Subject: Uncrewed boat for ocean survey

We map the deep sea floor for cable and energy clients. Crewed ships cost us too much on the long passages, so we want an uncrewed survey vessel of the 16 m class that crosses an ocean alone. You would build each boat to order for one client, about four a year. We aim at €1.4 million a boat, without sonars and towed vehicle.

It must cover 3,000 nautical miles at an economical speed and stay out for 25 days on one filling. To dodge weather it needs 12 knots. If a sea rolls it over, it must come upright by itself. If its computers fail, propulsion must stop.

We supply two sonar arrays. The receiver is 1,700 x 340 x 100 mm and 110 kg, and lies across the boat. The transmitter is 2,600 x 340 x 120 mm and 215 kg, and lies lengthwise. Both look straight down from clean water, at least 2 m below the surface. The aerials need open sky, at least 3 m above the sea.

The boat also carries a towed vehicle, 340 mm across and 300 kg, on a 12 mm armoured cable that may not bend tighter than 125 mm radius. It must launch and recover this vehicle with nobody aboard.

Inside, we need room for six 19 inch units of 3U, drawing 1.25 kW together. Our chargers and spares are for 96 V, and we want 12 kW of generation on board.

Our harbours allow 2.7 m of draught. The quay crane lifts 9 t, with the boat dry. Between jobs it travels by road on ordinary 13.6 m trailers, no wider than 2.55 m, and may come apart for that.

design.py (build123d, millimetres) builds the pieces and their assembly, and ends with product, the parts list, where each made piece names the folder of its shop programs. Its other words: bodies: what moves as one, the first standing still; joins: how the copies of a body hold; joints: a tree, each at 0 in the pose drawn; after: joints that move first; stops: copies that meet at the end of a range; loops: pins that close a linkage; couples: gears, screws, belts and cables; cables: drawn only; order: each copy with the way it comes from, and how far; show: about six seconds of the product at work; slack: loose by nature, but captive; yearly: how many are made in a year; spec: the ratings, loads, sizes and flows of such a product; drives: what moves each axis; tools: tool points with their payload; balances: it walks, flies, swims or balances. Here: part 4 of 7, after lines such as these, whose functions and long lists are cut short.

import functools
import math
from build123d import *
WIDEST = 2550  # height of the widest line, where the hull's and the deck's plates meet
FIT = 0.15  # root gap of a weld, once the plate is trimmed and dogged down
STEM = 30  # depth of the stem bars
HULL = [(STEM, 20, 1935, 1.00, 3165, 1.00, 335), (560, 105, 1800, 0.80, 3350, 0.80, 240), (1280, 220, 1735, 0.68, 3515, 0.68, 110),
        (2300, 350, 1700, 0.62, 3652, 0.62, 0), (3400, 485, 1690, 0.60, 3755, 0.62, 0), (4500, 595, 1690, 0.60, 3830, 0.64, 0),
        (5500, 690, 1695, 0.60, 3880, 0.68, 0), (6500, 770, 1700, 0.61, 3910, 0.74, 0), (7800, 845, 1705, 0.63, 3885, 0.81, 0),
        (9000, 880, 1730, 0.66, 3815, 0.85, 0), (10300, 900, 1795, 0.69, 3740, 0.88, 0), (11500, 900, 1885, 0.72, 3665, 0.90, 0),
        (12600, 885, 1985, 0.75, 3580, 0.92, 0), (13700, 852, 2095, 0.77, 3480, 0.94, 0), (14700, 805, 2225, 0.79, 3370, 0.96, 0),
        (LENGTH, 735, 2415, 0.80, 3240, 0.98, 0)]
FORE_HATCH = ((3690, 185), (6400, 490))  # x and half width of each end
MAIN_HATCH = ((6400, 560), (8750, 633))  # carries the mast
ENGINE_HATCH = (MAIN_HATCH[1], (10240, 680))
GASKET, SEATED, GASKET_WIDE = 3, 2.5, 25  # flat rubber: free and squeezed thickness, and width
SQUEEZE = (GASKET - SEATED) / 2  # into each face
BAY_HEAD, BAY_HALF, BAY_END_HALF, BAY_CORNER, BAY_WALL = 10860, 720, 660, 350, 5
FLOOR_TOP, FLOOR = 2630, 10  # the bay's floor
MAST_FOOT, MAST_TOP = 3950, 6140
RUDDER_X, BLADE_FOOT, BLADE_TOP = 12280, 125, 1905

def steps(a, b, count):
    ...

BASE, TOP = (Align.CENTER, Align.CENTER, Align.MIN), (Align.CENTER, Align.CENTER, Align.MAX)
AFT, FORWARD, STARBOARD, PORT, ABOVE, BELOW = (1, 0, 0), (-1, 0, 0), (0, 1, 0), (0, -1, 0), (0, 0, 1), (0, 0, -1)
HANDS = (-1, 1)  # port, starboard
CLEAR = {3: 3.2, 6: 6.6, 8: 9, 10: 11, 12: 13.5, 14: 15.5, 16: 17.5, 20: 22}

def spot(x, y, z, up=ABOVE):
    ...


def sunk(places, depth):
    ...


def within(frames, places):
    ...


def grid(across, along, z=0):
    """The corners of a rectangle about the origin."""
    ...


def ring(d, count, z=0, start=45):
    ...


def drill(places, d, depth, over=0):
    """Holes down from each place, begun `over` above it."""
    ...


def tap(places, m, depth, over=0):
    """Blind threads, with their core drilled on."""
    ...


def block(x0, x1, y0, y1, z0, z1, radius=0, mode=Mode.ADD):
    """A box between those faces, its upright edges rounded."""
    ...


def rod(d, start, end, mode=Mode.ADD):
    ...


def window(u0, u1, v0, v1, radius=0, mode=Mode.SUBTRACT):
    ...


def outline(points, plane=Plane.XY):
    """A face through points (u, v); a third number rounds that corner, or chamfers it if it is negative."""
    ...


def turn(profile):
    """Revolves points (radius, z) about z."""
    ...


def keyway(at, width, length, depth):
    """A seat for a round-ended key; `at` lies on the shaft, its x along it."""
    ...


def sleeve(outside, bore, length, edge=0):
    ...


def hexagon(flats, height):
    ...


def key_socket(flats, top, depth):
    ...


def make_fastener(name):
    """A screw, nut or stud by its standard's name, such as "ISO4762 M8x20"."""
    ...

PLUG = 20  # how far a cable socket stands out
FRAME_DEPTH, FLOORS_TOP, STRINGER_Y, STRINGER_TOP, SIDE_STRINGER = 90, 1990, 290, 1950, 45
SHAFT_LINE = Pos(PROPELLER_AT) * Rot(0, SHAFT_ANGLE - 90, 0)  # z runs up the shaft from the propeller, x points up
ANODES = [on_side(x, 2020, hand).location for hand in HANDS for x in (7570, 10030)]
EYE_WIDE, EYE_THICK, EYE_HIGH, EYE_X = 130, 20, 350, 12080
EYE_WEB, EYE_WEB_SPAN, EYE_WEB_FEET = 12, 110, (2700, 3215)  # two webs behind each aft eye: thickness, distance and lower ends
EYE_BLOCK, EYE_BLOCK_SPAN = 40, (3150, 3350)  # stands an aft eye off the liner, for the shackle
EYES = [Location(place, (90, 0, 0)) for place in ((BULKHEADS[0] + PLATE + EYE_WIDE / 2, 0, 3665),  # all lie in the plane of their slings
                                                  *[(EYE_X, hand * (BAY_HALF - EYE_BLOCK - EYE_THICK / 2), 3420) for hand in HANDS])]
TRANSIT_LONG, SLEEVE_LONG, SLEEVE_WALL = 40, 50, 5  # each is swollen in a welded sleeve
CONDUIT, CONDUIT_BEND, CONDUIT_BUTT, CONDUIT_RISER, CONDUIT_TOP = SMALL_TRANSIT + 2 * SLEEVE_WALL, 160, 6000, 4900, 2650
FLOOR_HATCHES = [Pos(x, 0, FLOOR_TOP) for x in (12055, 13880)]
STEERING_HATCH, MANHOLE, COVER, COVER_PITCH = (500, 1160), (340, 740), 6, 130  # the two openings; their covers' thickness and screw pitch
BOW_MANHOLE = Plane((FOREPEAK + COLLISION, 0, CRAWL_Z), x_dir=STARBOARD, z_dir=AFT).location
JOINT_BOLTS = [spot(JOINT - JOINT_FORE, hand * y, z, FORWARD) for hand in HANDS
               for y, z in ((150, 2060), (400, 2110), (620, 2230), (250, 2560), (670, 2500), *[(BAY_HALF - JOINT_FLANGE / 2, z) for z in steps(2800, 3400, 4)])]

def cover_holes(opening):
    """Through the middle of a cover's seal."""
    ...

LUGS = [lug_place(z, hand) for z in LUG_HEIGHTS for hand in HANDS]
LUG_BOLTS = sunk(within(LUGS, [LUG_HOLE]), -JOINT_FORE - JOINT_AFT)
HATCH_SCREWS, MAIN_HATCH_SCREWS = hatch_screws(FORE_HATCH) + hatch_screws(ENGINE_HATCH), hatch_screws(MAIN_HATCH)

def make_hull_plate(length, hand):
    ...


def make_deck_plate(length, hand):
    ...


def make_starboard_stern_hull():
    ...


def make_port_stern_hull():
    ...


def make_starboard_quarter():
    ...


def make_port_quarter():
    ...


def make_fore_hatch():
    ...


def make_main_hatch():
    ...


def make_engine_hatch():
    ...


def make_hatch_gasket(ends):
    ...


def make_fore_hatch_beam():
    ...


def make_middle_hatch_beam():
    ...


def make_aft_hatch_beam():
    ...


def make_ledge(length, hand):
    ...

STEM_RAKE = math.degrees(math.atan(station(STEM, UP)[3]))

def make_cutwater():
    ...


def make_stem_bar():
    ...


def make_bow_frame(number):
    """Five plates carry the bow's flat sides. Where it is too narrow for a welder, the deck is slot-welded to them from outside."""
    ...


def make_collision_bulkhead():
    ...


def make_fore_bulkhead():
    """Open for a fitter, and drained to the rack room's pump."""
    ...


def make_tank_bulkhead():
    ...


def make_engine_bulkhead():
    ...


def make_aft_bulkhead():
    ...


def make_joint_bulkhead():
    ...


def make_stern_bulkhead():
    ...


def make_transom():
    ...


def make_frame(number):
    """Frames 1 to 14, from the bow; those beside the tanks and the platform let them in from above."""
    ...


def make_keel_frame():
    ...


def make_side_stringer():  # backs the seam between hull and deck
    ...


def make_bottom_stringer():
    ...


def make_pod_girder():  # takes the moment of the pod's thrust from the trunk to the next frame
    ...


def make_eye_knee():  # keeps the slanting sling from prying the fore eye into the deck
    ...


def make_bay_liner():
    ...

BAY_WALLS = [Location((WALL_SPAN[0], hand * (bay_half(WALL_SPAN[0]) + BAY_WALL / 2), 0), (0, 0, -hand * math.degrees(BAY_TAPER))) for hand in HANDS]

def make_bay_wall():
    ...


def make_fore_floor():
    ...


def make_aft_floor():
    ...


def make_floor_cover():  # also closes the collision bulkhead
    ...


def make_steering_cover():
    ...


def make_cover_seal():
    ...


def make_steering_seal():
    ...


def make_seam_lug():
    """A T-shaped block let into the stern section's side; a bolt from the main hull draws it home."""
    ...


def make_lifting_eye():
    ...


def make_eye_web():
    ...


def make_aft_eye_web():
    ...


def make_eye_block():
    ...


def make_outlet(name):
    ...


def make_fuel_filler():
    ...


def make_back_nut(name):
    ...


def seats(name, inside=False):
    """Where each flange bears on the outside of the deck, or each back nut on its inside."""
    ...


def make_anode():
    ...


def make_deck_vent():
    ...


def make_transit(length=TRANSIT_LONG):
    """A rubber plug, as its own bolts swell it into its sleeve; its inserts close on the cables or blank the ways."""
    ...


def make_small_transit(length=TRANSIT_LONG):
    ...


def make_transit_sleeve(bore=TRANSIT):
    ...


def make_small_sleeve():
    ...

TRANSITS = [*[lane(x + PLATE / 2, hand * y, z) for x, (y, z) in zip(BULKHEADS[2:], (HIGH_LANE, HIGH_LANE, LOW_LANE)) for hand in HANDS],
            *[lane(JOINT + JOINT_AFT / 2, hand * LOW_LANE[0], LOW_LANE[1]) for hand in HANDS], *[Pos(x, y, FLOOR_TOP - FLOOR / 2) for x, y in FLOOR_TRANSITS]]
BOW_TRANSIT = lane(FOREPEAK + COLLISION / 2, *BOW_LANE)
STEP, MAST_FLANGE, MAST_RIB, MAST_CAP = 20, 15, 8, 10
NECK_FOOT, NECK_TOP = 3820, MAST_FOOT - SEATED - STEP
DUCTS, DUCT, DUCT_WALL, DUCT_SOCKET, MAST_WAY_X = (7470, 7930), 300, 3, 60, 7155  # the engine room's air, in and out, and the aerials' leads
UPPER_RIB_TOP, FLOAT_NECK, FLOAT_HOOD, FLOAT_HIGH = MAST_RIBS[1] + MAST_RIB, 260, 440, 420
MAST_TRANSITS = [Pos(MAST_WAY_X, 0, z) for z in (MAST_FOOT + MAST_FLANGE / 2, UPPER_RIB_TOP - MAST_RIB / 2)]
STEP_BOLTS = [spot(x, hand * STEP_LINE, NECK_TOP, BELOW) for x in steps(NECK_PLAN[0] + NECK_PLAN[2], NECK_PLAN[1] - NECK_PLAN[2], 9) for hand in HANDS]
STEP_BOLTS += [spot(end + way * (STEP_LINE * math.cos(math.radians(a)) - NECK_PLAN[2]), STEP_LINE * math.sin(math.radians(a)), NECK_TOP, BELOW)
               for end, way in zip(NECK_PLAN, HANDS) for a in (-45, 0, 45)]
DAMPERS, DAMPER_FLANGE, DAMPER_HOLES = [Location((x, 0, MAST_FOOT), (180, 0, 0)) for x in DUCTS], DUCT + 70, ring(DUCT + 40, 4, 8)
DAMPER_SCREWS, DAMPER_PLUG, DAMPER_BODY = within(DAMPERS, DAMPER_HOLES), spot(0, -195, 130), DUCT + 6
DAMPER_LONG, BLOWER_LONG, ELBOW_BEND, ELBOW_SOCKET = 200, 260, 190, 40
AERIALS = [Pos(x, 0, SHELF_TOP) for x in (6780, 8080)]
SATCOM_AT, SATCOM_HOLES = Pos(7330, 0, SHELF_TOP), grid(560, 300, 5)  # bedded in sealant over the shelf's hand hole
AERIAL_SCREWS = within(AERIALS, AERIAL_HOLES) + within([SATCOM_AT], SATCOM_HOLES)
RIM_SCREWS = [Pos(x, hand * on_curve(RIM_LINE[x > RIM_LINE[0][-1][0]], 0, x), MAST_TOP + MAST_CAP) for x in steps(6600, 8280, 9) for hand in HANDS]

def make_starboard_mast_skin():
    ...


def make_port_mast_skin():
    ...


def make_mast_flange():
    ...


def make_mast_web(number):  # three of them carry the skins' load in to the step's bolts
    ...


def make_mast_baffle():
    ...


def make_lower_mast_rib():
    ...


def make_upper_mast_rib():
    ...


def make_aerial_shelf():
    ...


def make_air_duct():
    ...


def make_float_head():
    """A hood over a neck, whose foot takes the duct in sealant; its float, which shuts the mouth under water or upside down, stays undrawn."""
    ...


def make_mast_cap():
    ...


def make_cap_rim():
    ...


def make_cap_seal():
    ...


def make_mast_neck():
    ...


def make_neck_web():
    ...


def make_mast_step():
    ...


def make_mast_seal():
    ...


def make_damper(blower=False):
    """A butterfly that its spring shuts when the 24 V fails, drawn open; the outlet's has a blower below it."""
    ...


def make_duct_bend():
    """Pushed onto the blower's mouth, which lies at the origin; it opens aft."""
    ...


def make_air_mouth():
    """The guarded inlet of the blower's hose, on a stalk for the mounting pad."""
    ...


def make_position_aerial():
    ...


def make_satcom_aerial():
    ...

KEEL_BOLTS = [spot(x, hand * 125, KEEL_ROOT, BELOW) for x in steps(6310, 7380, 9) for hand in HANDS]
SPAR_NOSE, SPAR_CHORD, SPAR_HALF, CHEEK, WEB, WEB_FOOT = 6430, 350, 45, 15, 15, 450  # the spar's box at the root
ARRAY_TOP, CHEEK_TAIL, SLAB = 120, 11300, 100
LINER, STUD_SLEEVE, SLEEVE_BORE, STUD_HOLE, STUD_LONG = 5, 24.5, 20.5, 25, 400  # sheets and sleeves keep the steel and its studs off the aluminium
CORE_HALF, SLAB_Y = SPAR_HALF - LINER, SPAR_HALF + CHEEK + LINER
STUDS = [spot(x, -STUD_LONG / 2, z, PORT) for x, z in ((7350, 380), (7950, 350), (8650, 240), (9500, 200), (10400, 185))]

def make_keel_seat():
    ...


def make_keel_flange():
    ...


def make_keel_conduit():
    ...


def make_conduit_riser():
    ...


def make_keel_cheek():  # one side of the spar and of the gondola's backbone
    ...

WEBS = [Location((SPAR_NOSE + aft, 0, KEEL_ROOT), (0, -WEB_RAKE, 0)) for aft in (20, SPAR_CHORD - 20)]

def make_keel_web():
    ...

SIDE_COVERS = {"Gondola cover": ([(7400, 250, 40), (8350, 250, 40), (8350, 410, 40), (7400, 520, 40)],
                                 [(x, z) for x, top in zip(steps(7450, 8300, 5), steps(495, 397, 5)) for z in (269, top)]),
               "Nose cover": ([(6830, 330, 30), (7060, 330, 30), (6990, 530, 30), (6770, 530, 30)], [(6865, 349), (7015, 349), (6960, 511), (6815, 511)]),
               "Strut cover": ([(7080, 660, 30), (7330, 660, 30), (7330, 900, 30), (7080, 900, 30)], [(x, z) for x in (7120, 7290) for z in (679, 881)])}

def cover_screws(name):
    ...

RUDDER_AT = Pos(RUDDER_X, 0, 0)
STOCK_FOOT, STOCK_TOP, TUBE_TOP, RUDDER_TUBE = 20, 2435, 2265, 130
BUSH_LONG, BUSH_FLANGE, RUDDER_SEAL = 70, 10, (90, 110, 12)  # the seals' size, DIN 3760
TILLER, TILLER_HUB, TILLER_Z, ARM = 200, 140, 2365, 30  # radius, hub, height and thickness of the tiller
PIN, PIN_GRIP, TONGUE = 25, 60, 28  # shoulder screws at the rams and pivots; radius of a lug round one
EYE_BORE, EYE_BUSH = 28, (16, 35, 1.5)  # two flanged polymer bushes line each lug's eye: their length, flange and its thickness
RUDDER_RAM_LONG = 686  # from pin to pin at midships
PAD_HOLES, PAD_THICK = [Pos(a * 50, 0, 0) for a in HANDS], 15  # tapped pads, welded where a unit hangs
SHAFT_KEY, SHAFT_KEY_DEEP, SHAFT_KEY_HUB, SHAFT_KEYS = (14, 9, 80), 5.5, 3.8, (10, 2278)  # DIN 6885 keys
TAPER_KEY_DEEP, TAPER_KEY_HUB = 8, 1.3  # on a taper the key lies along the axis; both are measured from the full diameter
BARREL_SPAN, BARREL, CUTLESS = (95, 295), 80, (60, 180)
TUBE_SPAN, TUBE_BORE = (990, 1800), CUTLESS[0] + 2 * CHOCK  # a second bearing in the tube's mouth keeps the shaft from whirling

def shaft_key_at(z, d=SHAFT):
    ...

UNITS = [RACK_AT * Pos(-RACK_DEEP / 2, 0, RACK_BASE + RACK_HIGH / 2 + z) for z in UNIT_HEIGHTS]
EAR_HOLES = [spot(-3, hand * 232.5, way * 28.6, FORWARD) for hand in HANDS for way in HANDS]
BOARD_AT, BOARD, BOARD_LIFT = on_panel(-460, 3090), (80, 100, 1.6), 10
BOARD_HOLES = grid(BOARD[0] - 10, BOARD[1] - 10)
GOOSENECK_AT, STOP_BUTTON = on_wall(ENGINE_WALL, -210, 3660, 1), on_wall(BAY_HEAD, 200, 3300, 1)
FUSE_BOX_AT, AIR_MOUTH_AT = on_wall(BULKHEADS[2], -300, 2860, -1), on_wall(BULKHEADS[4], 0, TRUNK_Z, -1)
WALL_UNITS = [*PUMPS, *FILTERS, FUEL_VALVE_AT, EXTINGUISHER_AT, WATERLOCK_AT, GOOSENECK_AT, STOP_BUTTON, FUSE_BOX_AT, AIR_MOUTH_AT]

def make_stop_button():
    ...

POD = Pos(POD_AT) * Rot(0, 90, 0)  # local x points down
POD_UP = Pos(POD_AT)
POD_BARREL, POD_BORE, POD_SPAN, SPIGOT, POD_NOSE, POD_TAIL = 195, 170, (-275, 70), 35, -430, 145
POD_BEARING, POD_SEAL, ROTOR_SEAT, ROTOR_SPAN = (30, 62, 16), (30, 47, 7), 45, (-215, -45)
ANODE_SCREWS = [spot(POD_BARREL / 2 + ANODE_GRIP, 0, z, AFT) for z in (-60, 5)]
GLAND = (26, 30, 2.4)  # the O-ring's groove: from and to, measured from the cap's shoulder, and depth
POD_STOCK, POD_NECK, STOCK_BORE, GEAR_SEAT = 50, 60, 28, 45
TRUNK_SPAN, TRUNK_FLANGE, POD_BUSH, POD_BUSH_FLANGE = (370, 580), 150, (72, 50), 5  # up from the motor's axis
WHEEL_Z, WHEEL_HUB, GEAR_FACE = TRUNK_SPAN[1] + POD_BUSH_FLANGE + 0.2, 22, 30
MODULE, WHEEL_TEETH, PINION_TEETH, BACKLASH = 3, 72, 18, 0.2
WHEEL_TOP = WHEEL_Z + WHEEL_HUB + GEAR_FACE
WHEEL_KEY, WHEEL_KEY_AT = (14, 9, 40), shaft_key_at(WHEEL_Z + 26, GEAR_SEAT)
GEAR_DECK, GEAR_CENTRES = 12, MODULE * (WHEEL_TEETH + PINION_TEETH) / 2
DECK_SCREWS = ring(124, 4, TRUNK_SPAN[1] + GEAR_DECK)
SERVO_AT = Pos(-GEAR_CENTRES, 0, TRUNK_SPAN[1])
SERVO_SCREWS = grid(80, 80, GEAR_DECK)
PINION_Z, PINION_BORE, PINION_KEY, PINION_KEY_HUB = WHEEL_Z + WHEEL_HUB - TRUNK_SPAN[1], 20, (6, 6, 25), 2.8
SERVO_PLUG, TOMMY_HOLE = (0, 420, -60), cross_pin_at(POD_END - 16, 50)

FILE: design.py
def make_gear_deck():
    with BuildPart() as deck:
        with BuildSketch(Plane.XY.offset(TRUNK_SPAN[1])):
            window(-GEAR_CENTRES - 60, 70, -70, 70, 25, Mode.ADD)
            Circle(45.2, mode=Mode.SUBTRACT)
            with Locations((-GEAR_CENTRES, 0)):
                Circle(25.1, mode=Mode.SUBTRACT)
        extrude(amount=GEAR_DECK)
        drill(DECK_SCREWS + within([SERVO_AT], SERVO_SCREWS), CLEAR[8], GEAR_DECK)
    return deck.part


def gear_outline(teeth):
    """Involute teeth of 20 degrees, the first on +x."""
    pitch, angle = MODULE * teeth / 2, math.radians(20)
    base, root, tip = pitch * math.cos(angle), pitch - 1.25 * MODULE, pitch + MODULE
    involute = lambda r: math.tan(a := math.acos(min(base / r, 1))) - a
    half = lambda r: (math.pi * MODULE / 2 - BACKLASH) / (2 * pitch) + involute(pitch) - involute(r)
    edges = []
    for k in range(teeth):
        at = lambda r, side, tooth=k: Vector(r, 0, 0).rotate(Axis.Z, math.degrees(math.tau * tooth / teeth + side * half(r)))
        radii = steps(max(base, root), tip, 5)
        edges += [Edge.make_spline([at(r, side) for r in radii]) for side in HANDS]
        edges += [Edge.make_line(at(tip, -1), at(tip, 1)), Edge.make_line(at(root, 1), at(root, -1, k + 1))]
        edges += [Edge.make_line(at(root, side), at(base, side)) for side in HANDS if base > root]
    face = Face(Wire(edges))
    return face if face.normal_at().Z > 0 else -face


def wheel_blank():
    tip, bore = MODULE * (WHEEL_TEETH + 2) / 2, GEAR_SEAT / 2 + 0.02
    with BuildPart() as blank:
        turn([(bore, WHEEL_Z, -0.5), (42, WHEEL_Z, -1), (42, WHEEL_Z + WHEEL_HUB, 2), (tip, WHEEL_Z + WHEEL_HUB), (tip, WHEEL_TOP), (bore, WHEEL_TOP, -0.5)])
    return blank.part


def make_steering_wheel():
    with BuildPart() as wheel:
        extrude(Pos(0, 0, WHEEL_Z + WHEEL_HUB) * gear_outline(WHEEL_TEETH), GEAR_FACE)
        add(wheel_blank() & Cylinder(60, 2000, mode=Mode.PRIVATE))
        add(Solid.make_cylinder(60, 2000) - wheel_blank(), mode=Mode.SUBTRACT)
        block(0, GEAR_SEAT / 2 + SHAFT_KEY_HUB, -WHEEL_KEY[0] / 2, WHEEL_KEY[0] / 2, WHEEL_Z, WHEEL_TOP, mode=Mode.SUBTRACT)
    return wheel.part


PINION_AT = SERVO_AT * Pos(0, 0, PINION_Z) * Rot(0, 0, 180 / PINION_TEETH)


def make_steering_pinion():
    with BuildPart() as pinion:
        extrude(gear_outline(PINION_TEETH), GEAR_FACE)
        drill([Pos(0, 0, GEAR_FACE)], PINION_BORE + 0.03, GEAR_FACE)
        block(0, PINION_BORE / 2 + PINION_KEY_HUB, -PINION_KEY[0] / 2, PINION_KEY[0] / 2, 0, GEAR_FACE, mode=Mode.SUBTRACT)
    return pinion.part


def make_steering_servo():
    with BuildPart() as servo:
        block(-55, 55, -55, 65, -120, 0, 12)  # right-angle gearhead
        rod(50, (0, 0, 0), (0, 0, 4))
        rod(96, (0, 65, -60), (0, 300, -60))  # motor
        rod(86, (0, 300, -60), (0, 400, -60))  # brake and encoder
        rod(26, (0, 400, -60), SERVO_PLUG)
        rod(26.1, (0, 0, 4), (0, 0, -40), Mode.SUBTRACT)
        drill(SERVO_SCREWS, 8, GEAR_DECK + 18)
    return servo.part


def make_servo_shaft():
    """With its key, in the pinion's frame."""
    with BuildPart() as shaft:
        turn([(0, -PINION_Z - 39.9), (13, -PINION_Z - 39.9), (13, 0), (PINION_BORE / 2, 0), (PINION_BORE / 2, GEAR_FACE - 0.5, -0.5), (0, GEAR_FACE - 0.5)])
        block(0, PINION_BORE / 2 + 2.5, 0.01 - PINION_KEY[0] / 2, PINION_KEY[0] / 2 - 0.01, 2, 2 + PINION_KEY[2])
        drill([Pos(0, 0, GEAR_FACE)], 6, 18)
    return shaft.part


def make_pod_anode():
    """Sits under the barrel."""
    with BuildPart() as anode:
        block(POD_BARREL / 2 - 5, POD_BARREL / 2 + 24, -22, 22, -85, 30, 8)
        Cylinder(POD_BARREL / 2, 400, mode=Mode.SUBTRACT)
        drill(ANODE_SCREWS, CLEAR[6], 20)
        drill(ANODE_SCREWS, 11, 0, 12)
    return anode.part


def make_pinion_washer():
    return sleeve(30, CLEAR[6], 4)


# ---------------------------------------------------------------- winch and launch ramp
RAMP_SPAN, RAIL_Z, RAIL_Y, CHANNEL = (12020, 15720), 2790, 310, (100, 60, 10)
RAIL_FOOT, RAIL_TOP, BEAM, BEAMS = RAIL_Z - CHANNEL[0] / 2, RAIL_Z + CHANNEL[0] / 2, (60, 8), (12700, 15400)
BASE_HALF, WINCH_BASE, WINCH_HIGH, CHEEK_Y, WINCH_CHEEK = 360, 20, 90, 130, 20  # the winch rides on the ramp's nose, so tilting takes no cable
WINCH_X, BASE_TOP = RAMP_SPAN[0] + BASE_HALF, RAIL_TOP + WINCH_BASE
DRUM_AT = Plane((WINCH_X, 0, BASE_TOP + WINCH_HIGH), x_dir=ABOVE, z_dir=STARBOARD).location  # local x is up, y aft
DRUM, DRUM_WALL, DRUM_HALF, DRUM_FLANGE, DRUM_FLANGE_THICK, WOUND = 250, 6, 70, 580, 12, 520  # so narrow that the cable spools without a level wind
DRUM_SHAFT, DRUM_JOURNAL, DRUM_ENDS = 50, 40, (-220, 370)
DRUM_KEY, DRUM_KEY_DEEP, DRUM_KEY_Z, GEARBOX_SPAN, RING_THREAD = (12, 8, 125), 5, 300, (235, 375), 26
LEAD_RADIUS, LEAD_GROOVE, LEAD_DEEP = 137, (10, 0, 140), 14  # the cable's cores run through a flange, and under the port bearing to the slip ring
LEAD_GROOVE_AT = Rot(0, 0, 180) * shaft_key_at(-160, DRUM_SHAFT)
BASE_SCREWS = [spot(WINCH_X + x, hand * (RAIL_Y - 27), RAIL_TOP - CHANNEL[2], BELOW) for hand in HANDS for x in (-320, -220, 200, 270)]
WINCH_BEARINGS = [DRUM_AT * Rot(flip, 0, 0) * Pos(0, 0, CHEEK_Y + WINCH_CHEEK) for flip in (180, 0)]
UNIT_HOLES = grid(102, 102, 16)  # UCF208
GEARBOX_BOLTS = [Pos(WINCH_X + a * 140, y, BASE_TOP + 14) for a in HANDS for y in (GEARBOX_SPAN[0] + 18, GEARBOX_SPAN[1] - 18)]
RING_SPAN = (DRUM_ENDS[0] - 110, DRUM_ENDS[0] - 10)
RING_BOLTS = [Pos(WINCH_X + a * 70, sum(RING_SPAN) / 2, BASE_TOP + 14) for a in HANDS]
WINCH_PLUG, RING_PLUG = (WINCH_X - 400, sum(GEARBOX_SPAN) / 2, BASE_TOP + WINCH_HIGH + 40), (WINCH_X, RING_SPAN[0] - 25, BASE_TOP + WINCH_HIGH)
WINCH_LIMIT, WINCH_SIGNAL = [Vector(WINCH_PLUG) + Vector(0, 0, way * 38) for way in HANDS]
LIFT_BEAMS = (14160, 14560)
PIVOT_X, PIVOT_Z, PIVOT_Y, TILT = 15600, 2690, RAIL_Y - 25, 21.5
PIVOT_FOOT, PIVOT_TOE = (-300, 130), 6  # the brackets' long feet spread the rams' thrust and the ramp's yaw into the floor: their ends from the pin, and their height there
PIVOT_LUG, PIVOT_BUSH, PIVOT_FLANGE = 20, 30, (50, 4)  # each bush has a flange outboard of its lug, which takes the ramp's side load in a roll
HORN_X, HORN_Z, RAM_Y, RAM_FOOT = 14000, 3000, 400, (13250, 2690)  # the rams' own ends are those of the tilt
RAMP_RAM_LONG = math.hypot(HORN_X - RAM_FOOT[0], HORN_Z - RAM_FOOT[1])
RAMP_RAMS = [Location((RAM_FOOT[0], hand * RAM_Y, RAM_FOOT[1]), (0, -math.degrees(math.atan2(HORN_Z - RAM_FOOT[1], HORN_X - RAM_FOOT[0])), 0)) for hand in HANDS]
BUFFERS = [Pos(BEAMS[0], hand * 200, FLOOR_TOP) for hand in HANDS]
SADDLES, SADDLE, LINE_HIGH, TOW = (13500, 14050, 14600), 15, 260, 12  # the vehicle's axis and its cable lie LINE_HIGH over the rails' middle
SLED_SPAN, RUNNER, RUNNER_Y, SLED_PADS, PAD_LONG, PAD_THREAD, TRAVEL = (12950, SADDLES[-1] + SADDLE), (25, 80), 245, (13050, 14050), 200, 30, 1500
PAD_PLAY, LINE_Z = (2.5, 1.5), RAIL_Z + LINE_HIGH  # at each side and each flange, for sawn and welded channels
CAGE, CAGE_TUBE, CAGE_ANGLES = 187, (30, 4), (-45, 25, 155, 225)  # four tubes close round a vehicle 340 across: the radius of their circle, their size and places
CAGE_TUBES = [Pos(SLED_SPAN[0] + SADDLE, 0, LINE_Z) * Rot(angle, 0, 0) * Pos(0, CAGE, 0) for angle in CAGE_ANGLES]
# The vehicle lies on two acetal strips, which are dovetailed into the saddles and screwed to the head, and so are free to grow: it slides out up to a friction of 0.34
VEHICLE, STRIP, STRIP_ANGLES, STRIP_END, STRIP_THREAD = 340, (28, 44, 28), (-60, -120), 4, 24  # a strip's face, back and depth
STRIPS = [Pos(SLED_SPAN[0] + SADDLE, 0, LINE_Z) * Rot(angle, 0, 0) * Pos(0, VEHICLE / 2, 0) for angle in STRIP_ANGLES]
STRIP_TAP = spot(0, STRIP[2] / 2, 0, FORWARD)
STRIP_SCREWS = within(STRIPS, sunk([STRIP_TAP], -SADDLE))
# A trumpet on the last saddle funnels the vehicle in, and leads the cable away downward or to either side on the flare's radius
TRUMPET_THROAT, TRUMPET_FOOT, TRUMPET_LIP, TRUMPET_FLARE, TRUMPET_WRAP = CAGE - CAGE_TUBE[0] / 2, (222, 70), 15, 90, 250  # the foot's radius and height; the lip's thickness
TRUMPET_AT = Plane((SLED_SPAN[1], 0, LINE_Z), x_dir=BELOW, z_dir=AFT).location
TRUMPET_TAPS = [Rot(0, 0, hand * angle) * spot(205, 0, 0, BELOW) for hand in HANDS for angle in (15, 65, 100)]
TRUMPET_SCREWS = within([TRUMPET_AT], sunk(TRUMPET_TAPS, -SADDLE))
THROAT, THROAT_LAND, FLARE, FLARE_ANGLES, MOUTH_SPIGOT, MOUTH_BODY, MOUTH_SEAT, MOUTH_THREAD = 24, 4, 125, (-30, 55), 70, 140, -25, 22  # the cable never bends tighter than on the drum's core
MOUTH_AT, MOUTH_SCREWS = spot(SLED_SPAN[0] + SADDLE - MOUTH_SEAT, 0, LINE_Z, AFT), [at * Rot(180, 0, 0) for at in ring(110, 4, MOUTH_SEAT - SADDLE)]
STOP_LONG, PAD_HALF = 40, CHANNEL[0] / 2 - CHANNEL[2] - PAD_PLAY[1]
STOP_X = (SLED_PADS[0] - PAD_LONG / 2 - STOP_LONG / 2, SLED_PADS[1] + PAD_LONG / 2 + TRAVEL + STOP_LONG / 2)
BOTH_WAYS = [Pos(0, 0, RAIL_Z) * Rot(flip, 0, 0) for flip in (180, 0)]  # port and starboard, from the starboard piece
RAIL_AT, RAIL_HOLES = Location((0, RAIL_Y, 0), (90, 0, 0)), [spot(x, 0, 0, BELOW) for x in STOP_X]
STOP_BOLTS = within([RAIL_AT], RAIL_HOLES)
FLANGE_HOLES = [spot(at.position.X, way * CHANNEL[0] / 2, RAIL_Y - at.position.Y, (0, way, 0)) for at in BASE_SCREWS[4:] for way in HANDS]  # the lower ones let the key through
PAD_BOLTS = [spot(a * 60, RUNNER_Y - RUNNER[0], 0, PORT) for a in HANDS]
# A magnet in each starboard pad works a switch in the rail: the fore one slows the winch to a creep as the sled comes home, and the aft one stops it
SWITCH, SWITCH_PITCH, SWITCH_NOSE, SWITCH_TAIL = 12, 1, CHANNEL[2] - 1, 35  # its thread, and its lengths in and behind the rail's web
SWITCH_HOLE = spot(SLED_PADS[1], 0, 0, BELOW)
SWITCH_AT = BOTH_WAYS[1] * RAIL_AT * SWITCH_HOLE
MAGNET, MAGNET_HEAD, MAGNET_SINK, MAGNET_THREAD = (12, 28), 20, 22, 32  # a countersunk plug, whose head lies under the pad's face
MAGNET_HOLE = spot(0, RAIL_Y - CHANNEL[2] - PAD_PLAY[0], 0, STARBOARD)
PINS = [*[Pos(RUDDER_X - TILLER, y, TILLER_Z + 30) for y in (-RUDDER_RAM_LONG, 0)],
        *[spot(x, hand * (y + 30), z, (0, hand, 0)) for x, y, z in ((RAM_FOOT[0], RAM_Y, RAM_FOOT[1]), (HORN_X, RAM_Y, HORN_Z), (PIVOT_X, PIVOT_Y, PIVOT_Z)) for hand in HANDS]]


def make_winch_base():
    with BuildPart() as base:
        block(WINCH_X - BASE_HALF, WINCH_X + BASE_HALF, RING_SPAN[0] - 10, GEARBOX_SPAN[1] + 10, RAIL_TOP, BASE_TOP, 30)
        block(WINCH_X - DRUM_FLANGE / 2, WINCH_X + DRUM_FLANGE / 2, 15 - CHEEK_Y, CHEEK_Y - 15, RAIL_TOP, BASE_TOP, 20, Mode.SUBTRACT)
        drill(BASE_SCREWS + GEARBOX_BOLTS + RING_BOLTS, 10, 40)
    return base.part


def make_winch_cheek():
    """In the drum's frame."""
    with BuildPart() as cheek:
        with BuildSketch():
            add(outline([(-WINCH_HIGH, 20 - BASE_HALF), (20 - WINCH_HIGH, 20 - BASE_HALF), (75, -75, 20), (75, 75, 20), (20 - WINCH_HIGH, BASE_HALF - 20), (-WINCH_HIGH, BASE_HALF - 20)]))
            with Locations((50, 0)):  # the shaft is laid in from above
                SlotOverall(156, 56, mode=Mode.SUBTRACT)
        extrude(amount=WINCH_CHEEK)
        drill(sunk(UNIT_HOLES, -WINCH_CHEEK), 14, 60)
    return cheek.part


def make_drum_shaft():
    seat, r = CHEEK_Y + WINCH_CHEEK + 2, DRUM_JOURNAL / 2 - 0.01
    with BuildPart() as shaft:
        turn([(0, DRUM_ENDS[0]), (r, DRUM_ENDS[0], -1), (r, -seat), (DRUM_SHAFT / 2, -seat, -1), (DRUM_SHAFT / 2, seat, -1), (r, seat), (r, DRUM_ENDS[1], -1), (0, DRUM_ENDS[1])])
        tap([spot(0, 0, DRUM_ENDS[0], BELOW)], 12, RING_THREAD)
        tap([Pos(0, 0, DRUM_ENDS[1])], 12, RING_THREAD)
        keyway(LEAD_GROOVE_AT, LEAD_GROOVE[0], LEAD_GROOVE[2], LEAD_DEEP)
        keyway(shaft_key_at(DRUM_KEY_Z, DRUM_JOURNAL), DRUM_KEY[0], DRUM_KEY[2], DRUM_KEY_DEEP)
    return shaft.part


def make_drum_core():
    return sleeve(DRUM, DRUM - 2 * DRUM_WALL, 2 * DRUM_HALF)


def make_drum_flange():
    with BuildPart() as flange:
        add(sleeve(DRUM_FLANGE, DRUM_SHAFT + 2 * FIT, DRUM_FLANGE_THICK))
        drill(ring(160, 4, DRUM_FLANGE_THICK), 40, DRUM_FLANGE_THICK)
        drill(ring(450, 8, DRUM_FLANGE_THICK), 45, DRUM_FLANGE_THICK)
        drill([Pos(-LEAD_RADIUS, 0, DRUM_FLANGE_THICK)], 20, DRUM_FLANGE_THICK)
    return flange.part


def make_tow_cable():
    return sleeve(WOUND, DRUM, 2 * DRUM_HALF)


def make_bearing_housing():
    with BuildPart() as housing:
        block(-65, 65, -65, 65, 0, 16, 14)
        turn([(0, 16), (49.5, 16), (46, 36), (0, 36)])
        drill([Pos(0, 0, 36)], 51.9, 36)
        drill(UNIT_HOLES, 16, 16)
    return housing.part


INSERT_SCREW = spot(DRUM_JOURNAL / 2 + 6, 0, 42, AFT)


def make_bearing_insert():
    with BuildPart() as insert:
        add(sleeve(51.8, DRUM_JOURNAL, 49.2, 0.6))
        drill([INSERT_SCREW], 6, 7)
    return insert.part


def make_winch_gearmotor():
    (y0, y1), z = GEARBOX_SPAN, BASE_TOP + WINCH_HIGH
    with BuildPart() as motor:
        block(WINCH_X - 165, WINCH_X + 165, y0, y1, BASE_TOP, BASE_TOP + 14, 10)
        extrude(outline([(WINCH_X - 110, BASE_TOP), (WINCH_X + 110, BASE_TOP), (WINCH_X + 110, z + 110, 40), (WINCH_X - 110, z + 110, 40)], Plane.XZ.offset(-y1)), y1 - y0)
        rod(136, (WINCH_X - 100, *WINCH_PLUG[1:]), (WINCH_X - 300, *WINCH_PLUG[1:]))  # motor
        rod(120, (WINCH_X - 300, *WINCH_PLUG[1:]), (WINCH_PLUG[0] + PLUG, *WINCH_PLUG[1:]))  # brake, encoder and drive
        rod(30, (WINCH_X - 300, *WINCH_PLUG[1:]), WINCH_PLUG)
        for socket in (WINCH_LIMIT, WINCH_SIGNAL):
            rod(16, socket + Vector(100, 0, 0), socket)
        rod(70.1, (WINCH_X, y0, z), (WINCH_X, y1, z), Mode.SUBTRACT)
        drill(GEARBOX_BOLTS, CLEAR[10], 14)
    return motor.part


def make_winch_hub():
    """The gearbox's hollow shaft, with the cap that a bolt draws onto the drum's shaft."""
    with BuildPart() as hub:
        turn([(DRUM_JOURNAL / 2, GEARBOX_SPAN[0]), (35, GEARBOX_SPAN[0]), (35, DRUM_ENDS[1] + 10), (CLEAR[12] / 2, DRUM_ENDS[1] + 10), (CLEAR[12] / 2, DRUM_ENDS[1]), (DRUM_JOURNAL / 2, DRUM_ENDS[1])])
        block(0, DRUM_JOURNAL / 2 + 3.3, -DRUM_KEY[0] / 2, DRUM_KEY[0] / 2, 0, DRUM_ENDS[1], mode=Mode.SUBTRACT)
    return hub.part


def make_slip_ring():
    (y0, y1), z = RING_SPAN, BASE_TOP + WINCH_HIGH
    with BuildPart() as stator:
        block(WINCH_X - 90, WINCH_X + 90, y0 + 20, y1 - 20, BASE_TOP, BASE_TOP + 14, 10)
        block(WINCH_X - 30, WINCH_X + 30, y0 + 40, y1 - 40, BASE_TOP, z)
        rod(100, (WINCH_X, y0, z), (WINCH_X, y1, z))
        rod(24, (WINCH_X, y0, z), RING_PLUG)
        rod(40.1, (WINCH_X, y0 + 20, z), (WINCH_X, y1, z), Mode.SUBTRACT)
        drill(RING_BOLTS, CLEAR[10], 14)
    return stator.part


def make_slip_ring_rotor():
    with BuildPart() as rotor:
        turn([(0, RING_SPAN[0] + 20.1), (20, RING_SPAN[0] + 20.1), (20, DRUM_ENDS[0]), (6, DRUM_ENDS[0]), (6, DRUM_ENDS[0] + 18), (0, DRUM_ENDS[0] + 18)])
    return rotor.part


def make_ramp_rail():
    """A channel along x, its back on z = 0."""
    high, wide, wall = CHANNEL
    half = [(high / 2, 0), (high / 2, wide), (high / 2 - wall, wide), (high / 2 - wall, wall)]
    with BuildPart() as rail:
        extrude(outline(half + [(-y, z) for y, z in half[::-1]], Plane.YZ.offset(RAMP_SPAN[0])), RAMP_SPAN[1] - RAMP_SPAN[0])
        drill(RAIL_HOLES, CLEAR[12], wall)
        drill(FLANGE_HOLES, CLEAR[10], wall)
        drill([SWITCH_HOLE], SWITCH, wall)
    return rail.part


def beam(half):
    side, wall = BEAM
    with BuildPart() as tube:
        with BuildSketch(Plane.XZ):
            RectangleRounded(side, side, wall + 1)
            RectangleRounded(side - 2 * wall, side - 2 * wall, 1, mode=Mode.SUBTRACT)
        extrude(amount=half, both=True)
    return tube.part


def make_ramp_beam():
    return beam(RAIL_Y)


def make_lift_beam():
    return beam(RAM_Y - ARM / 2)


def lug(foot, radius, thick, bore=EYE_BORE):
    """A plate round a pin at the origin, that runs out to the points `foot` (x, z)."""
    reach = lambda p, side: math.atan2(p[1], p[0]) + side * math.acos(radius / math.hypot(*p))
    touch = [(radius * math.cos(a), radius * math.sin(a)) for a in (reach(foot[-1], 1), reach(foot[0], -1))]
    with BuildPart() as plate:
        with BuildSketch(Plane.XZ):
            Circle(radius)
            add(outline([*foot, touch[0], (0, 0), touch[1]]))
        extrude(amount=thick / 2, both=True)
        drill([spot(0, thick, 0, STARBOARD)], bore, 2 * thick)
    return plate.part


def make_ram_horn():
    """Spans both lift beams, which so carry no twist."""
    fore, aft, foot = LIFT_BEAMS[0] - HORN_X - 45, LIFT_BEAMS[1] - HORN_X + 45, RAIL_FOOT - BEAM[0] - HORN_Z - 10
    with BuildPart() as horn:
        add(lug([(fore, foot), (aft, foot), (aft, foot + 80)], TONGUE, ARM))
        extrude(outline([(fore + 45, foot + 95, 20), (aft - 130, foot + 75, 12), (fore + 5, foot + 215, 20)], Plane.XZ), ARM, both=True, mode=Mode.SUBTRACT)
    return horn.part


def make_ram_lug():
    return lug([(-70, FLOOR_TOP - RAM_FOOT[1]), (45, FLOOR_TOP - RAM_FOOT[1])], TONGUE, ARM)


def make_pivot_bracket():
    (fore, aft), foot = PIVOT_FOOT, FLOOR_TOP - PIVOT_Z
    return lug([(fore, foot + PIVOT_TOE), (fore, foot), (aft, foot), (aft, foot + PIVOT_TOE)], 35, 15, PIN)


def make_pivot_lug():
    return lug([(70, RAIL_FOOT - PIVOT_Z), (-70, RAIL_FOOT - PIVOT_Z)], 35, PIVOT_LUG, PIVOT_BUSH)


def make_pivot_bush():
    bore, outside, half, (flange, thick) = PIN / 2 + 0.05, PIVOT_BUSH / 2 + 0.03, PIVOT_LUG / 2, PIVOT_FLANGE
    with BuildPart() as bush:
        turn([(bore, -half, -0.5), (outside, -half, -0.5), (outside, half), (flange / 2, half), (flange / 2, half + thick, -1), (bore, half + thick, -0.5)])
    return bush.part


def make_ramp_buffer():
    with BuildPart() as buffer:
        turn([(0, -FLOOR), (5, -FLOOR), (5, 0), (25, 0), (25, RAIL_FOOT - BEAM[0] - FLOOR_TOP, 5), (0, RAIL_FOOT - BEAM[0] - FLOOR_TOP)])
    return buffer.part


def make_rail_stop():
    with BuildPart() as stop:
        block(-STOP_LONG / 2, STOP_LONG / 2, RAIL_Y - CHANNEL[2] - 40, RAIL_Y - CHANNEL[2], -PAD_HALF, PAD_HALF)
        drill([spot(0, RAIL_Y, 0, STARBOARD)], 12, 60)
    return stop.part


def make_sled_runner():
    with BuildPart() as runner:
        block(*SLED_SPAN, RUNNER_Y - RUNNER[0], RUNNER_Y, -RUNNER[1] / 2, RUNNER[1] / 2)
        drill(within([Pos(x, 0, 0) for x in SLED_PADS], PAD_BOLTS), CLEAR[10], RUNNER[0])
    return runner.part


def make_sled_pad():
    with BuildPart() as pad:
        block(-PAD_LONG / 2, PAD_LONG / 2, RUNNER_Y, RAIL_Y - CHANNEL[2] - PAD_PLAY[0], -PAD_HALF, PAD_HALF)
        tap(sunk(PAD_BOLTS, RUNNER[0]), 10, PAD_THREAD)
        tap([MAGNET_HOLE], MAGNET[0], MAGNET_THREAD)
        with Locations(MAGNET_HOLE):
            Cone(0, MAGNET_SINK / 2, MAGNET_SINK / 2, align=TOP, mode=Mode.SUBTRACT)
    return pad.part


def make_sled_magnet():
    m, length = MAGNET
    with BuildPart() as plug:
        turn([(0, 0), (MAGNET_HEAD / 2, 0), (m / 2, (m - MAGNET_HEAD) / 2), (m / 2, -length, -0.6), (0, -length)])
        key_socket(m / 2, 0, 0.4 * m)
    return plug.part


def make_sled_switch():
    """With its lock nut, which stands on z = 0."""
    with BuildPart() as switch:
        hexagon(17, 4)
        turn([(0, -SWITCH_NOSE), (SWITCH / 2, -SWITCH_NOSE, -0.5), (SWITCH / 2, SWITCH_TAIL, -1), (0, SWITCH_TAIL)])
    return switch.part


def sled_plate(top):
    half = RUNNER_Y - RUNNER[0]
    return outline([(-half, -RUNNER[1] / 2), (half, -RUNNER[1] / 2), (half, top, 15), (-half, top, 15)])


def make_sled_saddle():
    with BuildPart() as saddle:
        with BuildSketch(Plane.YZ):
            add(sled_plate(LINE_HIGH + 110))
            with Locations((0, LINE_HIGH)):
                Circle(CAGE, mode=Mode.SUBTRACT)
            with Locations(*[(at.position.Y, at.position.Z - RAIL_Z) for at in CAGE_TUBES]):
                Circle(CAGE_TUBE[0] / 2 + FIT, mode=Mode.SUBTRACT)
            add([Pos(0, LINE_HIGH) * Rot(0, 0, angle) * Pos(VEHICLE / 2, 0) * strip_section(0.5) for angle in STRIP_ANGLES], mode=Mode.SUBTRACT)
        extrude(amount=SADDLE)
    return saddle.part


SADDLE_HOLES = within([Pos(-SADDLES[-1], 0, -RAIL_Z)], TRUMPET_SCREWS)


def make_last_saddle():
    with BuildPart() as saddle:
        add(make_sled_saddle())
        drill(SADDLE_HOLES, CLEAR[8], SADDLE)
    return saddle.part


def strip_section(play=0):
    """Its face is at the origin, and its back toward +x."""
    face, back, deep = STRIP
    return outline([(0, -face / 2 - play), (deep, -back / 2 - play), (deep, back / 2 + play), (0, face / 2 + play)])


STRIP_LONG = SLED_SPAN[1] - SLED_SPAN[0] - SADDLE - STRIP_END


def make_slide_strip():
    with BuildPart() as strip:
        extrude(Plane.YZ * strip_section(), STRIP_LONG)
        tap([STRIP_TAP], 8, STRIP_THREAD)
    return strip.part


def make_sled_head():
    with BuildPart() as head:
        extrude(Plane.YZ * sled_plate(LINE_HIGH + 110), SADDLE)
        drill([spot(SADDLE, 0, LINE_HIGH, AFT)], MOUTH_SPIGOT + 0.5, SADDLE)
        drill(HEAD_HOLES, CLEAR[8], SADDLE)
    return head.part


HEAD_HOLES = within([Pos(-SLED_SPAN[0], 0, -RAIL_Z)], within([MOUTH_AT], MOUTH_SCREWS) + STRIP_SCREWS)


def make_cage_tube():
    d, wall = CAGE_TUBE
    with BuildPart() as tube:
        with BuildSketch(Plane.YZ):
            Circle(d / 2)
            Circle(d / 2 - wall, mode=Mode.SUBTRACT)
        extrude(amount=SLED_SPAN[1] - SLED_SPAN[0] - SADDLE)
    return tube.part


def make_tow_trumpet():
    """Along z, open toward -x; its wall runs from the throat round the flare's radius."""
    with BuildPart() as trumpet:
        with BuildSketch(Plane.XZ.rotated((0, 0, -TRUMPET_WRAP / 2))):
            with BuildLine():
                flare = JernArc((TRUMPET_THROAT, 0), (0, 1), FLARE, -TRUMPET_FLARE)
                Polyline(flare @ 1, flare @ 1 - Vector(0, TRUMPET_LIP, 0), TRUMPET_FOOT, (TRUMPET_FOOT[0], 0), flare @ 0)
            make_face()
        revolve(axis=Axis.Z, revolution_arc=TRUMPET_WRAP)
        tap(TRUMPET_TAPS, 8, STRIP_THREAD)
    return trumpet.part


def on_flare(angle):
    """Radius and place along the bell mouth where its flare has that slope; its throat is at z = 0."""
    return THROAT / 2 + FLARE * (1 - math.cos(math.radians(angle))), math.copysign(THROAT_LAND / 2, angle) + FLARE * math.sin(math.radians(angle))

def make_bell_mouth():
    fore, aft = [on_flare(angle) for angle in FLARE_ANGLES]
    with BuildPart() as mouth:
        with BuildSketch(Plane.XZ):
            with BuildLine():
                land = Line((THROAT / 2, -THROAT_LAND / 2), (THROAT / 2, THROAT_LAND / 2))
                RadiusArc(fore, land @ 0, FLARE)
                RadiusArc(land @ 1, aft, FLARE)
                Polyline(aft, (MOUTH_BODY / 2, aft[1]), (MOUTH_BODY / 2, MOUTH_SEAT), (MOUTH_SPIGOT / 2, MOUTH_SEAT), (MOUTH_SPIGOT / 2, fore[1] + 1), (MOUTH_SPIGOT / 2 - 1, fore[1]), fore)
            make_face()
        revolve(axis=Axis.Z)
        tap(sunk(MOUTH_SCREWS, SADDLE), 8, MOUTH_THREAD)
    return mouth.part


STOPPER = 150


def make_cable_stopper():
    """Potted on the cable; the winch draws it into the bell mouth, and it leaves freely."""
    neck, seat = THROAT / 2 - 0.3, [on_flare(angle) for angle in (5, 15, 25)]
    with BuildPart() as stopper:
        with BuildSketch(Plane.XZ):
            with BuildLine():
                ThreePointArc(*seat)
                Polyline(seat[-1], (seat[-1][0], STOPPER / 2), (12, STOPPER), (TOW / 2, STOPPER), (TOW / 2, -22), (8, -22), (neck, 0), seat[0])
            make_face()
        revolve(axis=Axis.Z)
    return stopper.part


# ---------------------------------------------------------------- places of the copies
HERE, FLIP = Location(), Rot(180, 0, 0)


def up_shaft(z):
    return SHAFT_LINE * Pos(0, 0, z)


def along_pod(z):
    return POD * Pos(0, 0, z)


MANHOLES = [FLOOR_HATCHES[1], BOW_MANHOLE]
COVER_SCREWS = sunk(within(FLOOR_HATCHES[:1], cover_holes(STEERING_HATCH)) + within(MANHOLES, cover_holes(MANHOLE)), -SEATED - COVER)
SIDE_COVER_SCREWS = [at for name in SIDE_COVERS for at in cover_screws(name)]
SIDE_STRINGERS = [Pos(0, 0, WIDEST) * flip for flip in (FLIP, HERE)]
STUD_END = STUD_LONG / 2 - SLAB_Y - SLAB
STUD_NUTS = sunk(STUDS, STUD_END) + [at * FLIP for at in sunk(STUDS, STUD_LONG - STUD_END)]
SHAFT_KEY_SEATS = sunk([SHAFT_LINE * shaft_key_at(z) for z in SHAFT_KEYS], TAPER_KEY_DEEP)
CUTLESS_PLACES = [up_shaft(span[0]) for span in (BARREL_SPAN, TUBE_SPAN)]
RUDDER_SEALS = [RUDDER_AT * Pos(0, 0, TUBE_TOP - BUSH_LONG - k * RUDDER_SEAL[2]) * FLIP for k in (1, 0)]  # all lip seals are open to the sea
TRUNK_SEALS = [POD_UP * Pos(0, 0, TRUNK_SPAN[1] - POD_BUSH[1] - k * 8) * FLIP for k in (1, 0)]
POD_SEALS = [along_pod(POD_TAIL - 1 - k * POD_SEAL[2]) for k in (2, 1)]
O_RINGS = [along_pod(POD_SPAN[0] + sum(GLAND[:2]) / 2), along_pod(POD_SPAN[1] - sum(GLAND[:2]) / 2)]
PINION_TOP = POD_UP * PINION_AT * Pos(0, 0, GEAR_FACE)
EAR_SCREWS, UNIT_SCREWS, BEARING_BOLTS = within(UNITS, EAR_HOLES), within(WALL_UNITS, sunk(PAD_HOLES, -5)), within(WINCH_BEARINGS, UNIT_HOLES)
STANDOFFS = within([BOARD_AT], BOARD_HOLES)
PADS = within(BOTH_WAYS, [Pos(x, 0, 0) for x in SLED_PADS])
PIN_NUTS = [at * FLIP for at in sunk(PINS, PIN_GRIP)]
EYE_BUSHES = [at * Pos(0, 0, -PIN_GRIP / 2) * flip * Pos(0, 0, ARM / 2) for at in PINS[:6] for flip in (HERE, FLIP)]
PIVOTS = [Pos(PIVOT_X, hand * PIVOT_Y, PIVOT_Z) for hand in HANDS]
BEAM_Z = RAIL_FOOT - BEAM[0] / 2
RUDDER_STROKE, RAMP_STROKE = 250, 500

if __name__ == "__main__":
    fastener = make_fastener
    assembly = Compound(children=[
        HERE * make_hull_plate("fore", -1),  # Port fore hull-1
        HERE * make_hull_plate("fore", 1),  # Starboard fore hull-1
        HERE * make_hull_plate("middle", -1),  # Port middle hull-1
        HERE * make_hull_plate("middle", 1),  # Starboard middle hull-1
        HERE * make_hull_plate("aft", -1),  # Port aft hull-1
        HERE * make_hull_plate("aft", 1),  # Starboard aft hull-1
        HERE * make_deck_plate("fore", -1),  # Port fore deck-1
        HERE * make_deck_plate("fore", 1),  # Starboard fore deck-1
        HERE * make_deck_plate("middle", -1),  # Port middle deck-1
        HERE * make_deck_plate("middle", 1),  # Starboard middle deck-1
        HERE * make_deck_plate("aft", -1),  # Port aft deck-1
        HERE * make_deck_plate("aft", 1),  # Starboard aft deck-1
        Pos(STEM, 0, HULL[0][2]) * make_cutwater(),  # Cutwater-1
        Location((STEM, 0, WIDEST), (0, STEM_RAKE, 0)) * make_stem_bar(),  # Stem bar-1
        HERE * make_collision_bulkhead(),  # Collision bulkhead-1
        HERE * make_fore_bulkhead(),  # Fore bulkhead-1
        HERE * make_tank_bulkhead(),  # Tank bulkhead-1
        HERE * make_engine_bulkhead(),  # Engine bulkhead-1
        HERE * make_aft_bulkhead(),  # Aft bulkhead-1
        HERE * make_joint_bulkhead(),  # Joint bulkhead-1
        HERE * make_frame(1),  # Frame 1-1
        HERE * make_frame(2),  # Frame 2-1
        HERE * make_frame(3),  # Frame 3-1
        HERE * make_frame(4),  # Frame 4-1
        HERE * make_frame(5),  # Frame 5-1
        HERE * make_frame(6),  # Frame 6-1
        HERE * make_frame(7),  # Frame 7-1
        HERE * make_frame(8),  # Frame 8-1
        HERE * make_frame(9),  # Frame 9-1
        HERE * make_frame(10),  # Frame 10-1
        HERE * make_frame(11),  # Frame 11-1
        HERE * make_frame(12),  # Frame 12-1
        HERE * make_frame(13),  # Frame 13-1
        HERE * make_frame(14),  # Frame 14-1
        HERE * make_pod_girder(),  # Pod girder-1
        HERE * make_keel_frame(),  # Keel frame-1
        HERE * make_bow_frame(1),  # Bow frame 1-1
        HERE * make_bow_frame(2),  # Bow frame 2-1
        HERE * make_bow_frame(3),  # Bow frame 3-1
        HERE * make_bow_frame(4),  # Bow frame 4-1
        HERE * make_bow_frame(5),  # Bow frame 5-1
        *[at * make_side_stringer() for at in SIDE_STRINGERS],  # Side stringer
        *[Pos(0, hand * STRINGER_Y, 0) * make_bottom_stringer() for hand in HANDS],  # Bottom stringer
        HERE * make_ledge("fore", -1),  # Port fore ledge-1
        HERE * make_ledge("fore", 1),  # Starboard fore ledge-1
        HERE * make_ledge("aft", -1),  # Port aft ledge-1
        HERE * make_ledge("aft", 1),  # Starboard aft ledge-1
        HERE * make_fore_hatch(),  # Fore hatch-1
        HERE * make_main_hatch(),  # Main hatch-1
        HERE * make_engine_hatch(),  # Engine hatch-1
        HERE * make_fore_hatch_beam(),  # Fore hatch beam-1
        HERE * make_middle_hatch_beam(),  # Middle hatch beam-1
        HERE * make_aft_hatch_beam(),  # Aft hatch beam-1
        HERE * make_hatch_gasket(FORE_HATCH),  # Fore gasket-1
        HERE * make_hatch_gasket(MAIN_HATCH),  # Main gasket-1
        HERE * make_hatch_gasket(ENGINE_HATCH),  # Engine gasket-1
        *[at * fastener("ISO10642 M8x25") for at in HATCH_SCREWS],  # Hatch screw
        *[at * fastener("ISO10642 M8x30") for at in MAIN_HATCH_SCREWS],  # Main hatch screw
        *[at * make_lifting_eye() for at in EYES],  # Lifting eye
        HERE * make_eye_knee(),  # Eye knee-1
        *[Pos(EYE_X, hand * (BAY_HALF - EYE_BLOCK / 2), 0) * make_eye_block() for hand in HANDS],  # Eye block
        *[Location((EYE_X - EYE_WEB_SPAN / 2, 0, 0), (0, 0, turned)) * make_eye_web() for turned in (180, 0)],  # Eye web
        *[Location((EYE_X + EYE_WEB_SPAN / 2, 0, 0), (0, 0, turned)) * make_aft_eye_web() for turned in (180, 0)],  # Aft eye web
        *[at * make_outlet("Side outlet") for at in seats("Side outlet")],  # Side outlet
        *[at * make_outlet("Exhaust outlet") for at in seats("Exhaust outlet")],  # Exhaust outlet
        *[at * make_outlet("Generator outlet") for at in seats("Generator outlet")],  # Generator outlet
        *[at * make_outlet("Breather") for at in seats("Breather")],  # Breather
        *[at * make_fuel_filler() for at in seats("Fuel filler")],  # Fuel filler
        *[at * make_deck_vent() for at in seats("Deck vent")],  # Deck vent
        *[at * make_back_nut("Side outlet") for at in seats("Side outlet", True)],  # Side outlet nut
        *[at * make_back_nut("Exhaust outlet") for at in seats("Exhaust outlet", True)],  # Exhaust outlet nut
        *[at * make_back_nut("Generator outlet") for at in seats("Generator outlet", True)],  # Generator outlet nut
        *[at * make_back_nut("Breather") for at in seats("Breather", True)],  # Breather nut
        *[at * make_back_nut("Fuel filler") for at in seats("Fuel filler", True)],  # Fuel filler nut
        *[at * make_back_nut("Deck vent") for at in seats("Deck vent", True)],  # Deck vent nut
        *[at * make_anode() for at in ANODES],  # Anode
        *[at * make_transit() for at in TRANSITS],  # Transit
        *[at * make_transit_sleeve() for at in sunk(TRANSITS, SLEEVE_LONG / 2)],  # Transit sleeve
        BOW_TRANSIT * make_small_transit(),  # Bow transit-1
        *[at * make_small_sleeve() for at in sunk([BOW_TRANSIT, *MAST_TRANSITS], SLEEVE_LONG / 2)],  # Small sleeve
        HERE * make_bay_liner(),  # Bay liner-1
        HERE * make_fore_floor(),  # Fore floor-1
        FLOOR_HATCHES[0] * Pos(0, 0, -SQUEEZE) * make_steering_seal(),  # Steering seal-1
        FLOOR_HATCHES[0] * Pos(0, 0, SEATED) * make_steering_cover(),  # Steering cover-1
        *[at * make_cover_seal() for at in sunk(MANHOLES, SQUEEZE)],  # Cover seal
        *[at * make_floor_cover() for at in sunk(MANHOLES, -SEATED)],  # Floor cover
        *[at * fastener("ISO4017 M8x20") for at in COVER_SCREWS],  # Cover screw
        STOP_BUTTON * make_stop_button(),  # Stop button-1
        # The stern section
        HERE * make_stern_bulkhead(),  # Stern bulkhead-1
        HERE * make_port_stern_hull(),  # Port stern hull-1
        HERE * make_starboard_stern_hull(),  # Starboard stern hull-1
        HERE * make_port_quarter(),  # Port quarter-1
        HERE * make_starboard_quarter(),  # Starboard quarter-1
        HERE * make_transom(),  # Transom-1
        *[at * make_bay_wall() for at in BAY_WALLS],  # Bay wall
        HERE * make_aft_floor(),  # Aft floor-1
        *[at * make_seam_lug() for at in LUGS],  # Seam lug
        *[at * fastener("ISO4017 M20x60") for at in LUG_BOLTS],  # Lug bolt
        *[at * fastener("ISO4017 M12x25") for at in JOINT_BOLTS],  # Joint bolt
        # The mast
        Pos(0, 0, NECK_FOOT) * make_mast_neck(),  # Mast neck-1
        HERE * make_neck_web(),  # Neck web-1
        HERE * make_mast_step(),  # Mast step-1
        HERE * make_mast_seal(),  # Mast seal-1
        HERE * make_mast_flange(),  # Mast flange-1
        HERE * make_lower_mast_rib(),  # Lower mast rib-1
        HERE * make_upper_mast_rib(),  # Upper mast rib-1
        HERE * make_aerial_shelf(),  # Aerial shelf-1
        *[Pos(x, 0, MAST_FOOT + MAST_FLANGE) * make_air_duct() for x in DUCTS],  # Air duct
        *[Pos(x, 0, UPPER_RIB_TOP) * make_float_head() for x in DUCTS],  # Float head
        HERE * make_mast_web(1),  # Mast web 1-1
        HERE * make_mast_web(2),  # Mast web 2-1
        HERE * make_mast_web(3),  # Mast web 3-1
        HERE * make_mast_baffle(),  # Mast baffle-1
        HERE * make_port_mast_skin(),  # Port mast skin-1
        HERE * make_starboard_mast_skin(),  # Starboard mast skin-1
        HERE * make_cap_rim(),  # Cap rim-1
        HERE * make_cap_seal(),  # Cap seal-1
        HERE * make_mast_cap(),  # Mast cap-1
        *[at * fastener("ISO10642 M6x20") for at in RIM_SCREWS],  # Rim screw
        *[at * make_small_transit() for at in MAST_TRANSITS],  # Mast transit
        *[at * fastener("ISO4017 M12x40") for at in STEP_BOLTS],  # Step bolt
        DAMPERS[0] * make_damper(),  # Intake damper-1
        DAMPERS[1] * make_damper(blower=True),  # Blower-1
        Pos(DUCTS[1], 0, MAST_FOOT - BLOWER_LONG) * make_duct_bend(),  # Duct bend-1
        AIR_MOUTH_AT * make_air_mouth(),  # Air mouth-1
        *[at * fastener("ISO4762 M8x20") for at in DAMPER_SCREWS],  # Damper screw
        *[at * make_position_aerial() for at in AERIALS],  # Position aerial
        SATCOM_AT * make_satcom_aerial(),  # Satcom aerial-1
        *[at * fastener("ISO4762 M6x12") for at in AERIAL_SCREWS],  # Aerial screw
        # The keel and the gondola
        HERE * make_keel_seat(),  # Keel seat-1
        HERE * make_keel_conduit(),  # Keel conduit-1
        HERE * make_conduit_riser(),  # Conduit riser-1
        Pos(CONDUIT_RISER, 0, CONDUIT_TOP - SLEEVE_LONG / 2) * make_small_transit(),  # Keel transit-1
        HERE * make_keel_flange(),  # Keel flange-1
        *[at * fastener("ISO10642 M20x70") for at in KEEL_BOLTS],  # Keel bolt
        *[at * make_keel_web() for at in WEBS],  # Keel web
        *[Pos(0, hand * (SPAR_HALF + CHEEK / 2), 0) * make_keel_cheek() for hand in HANDS],  # Keel cheek
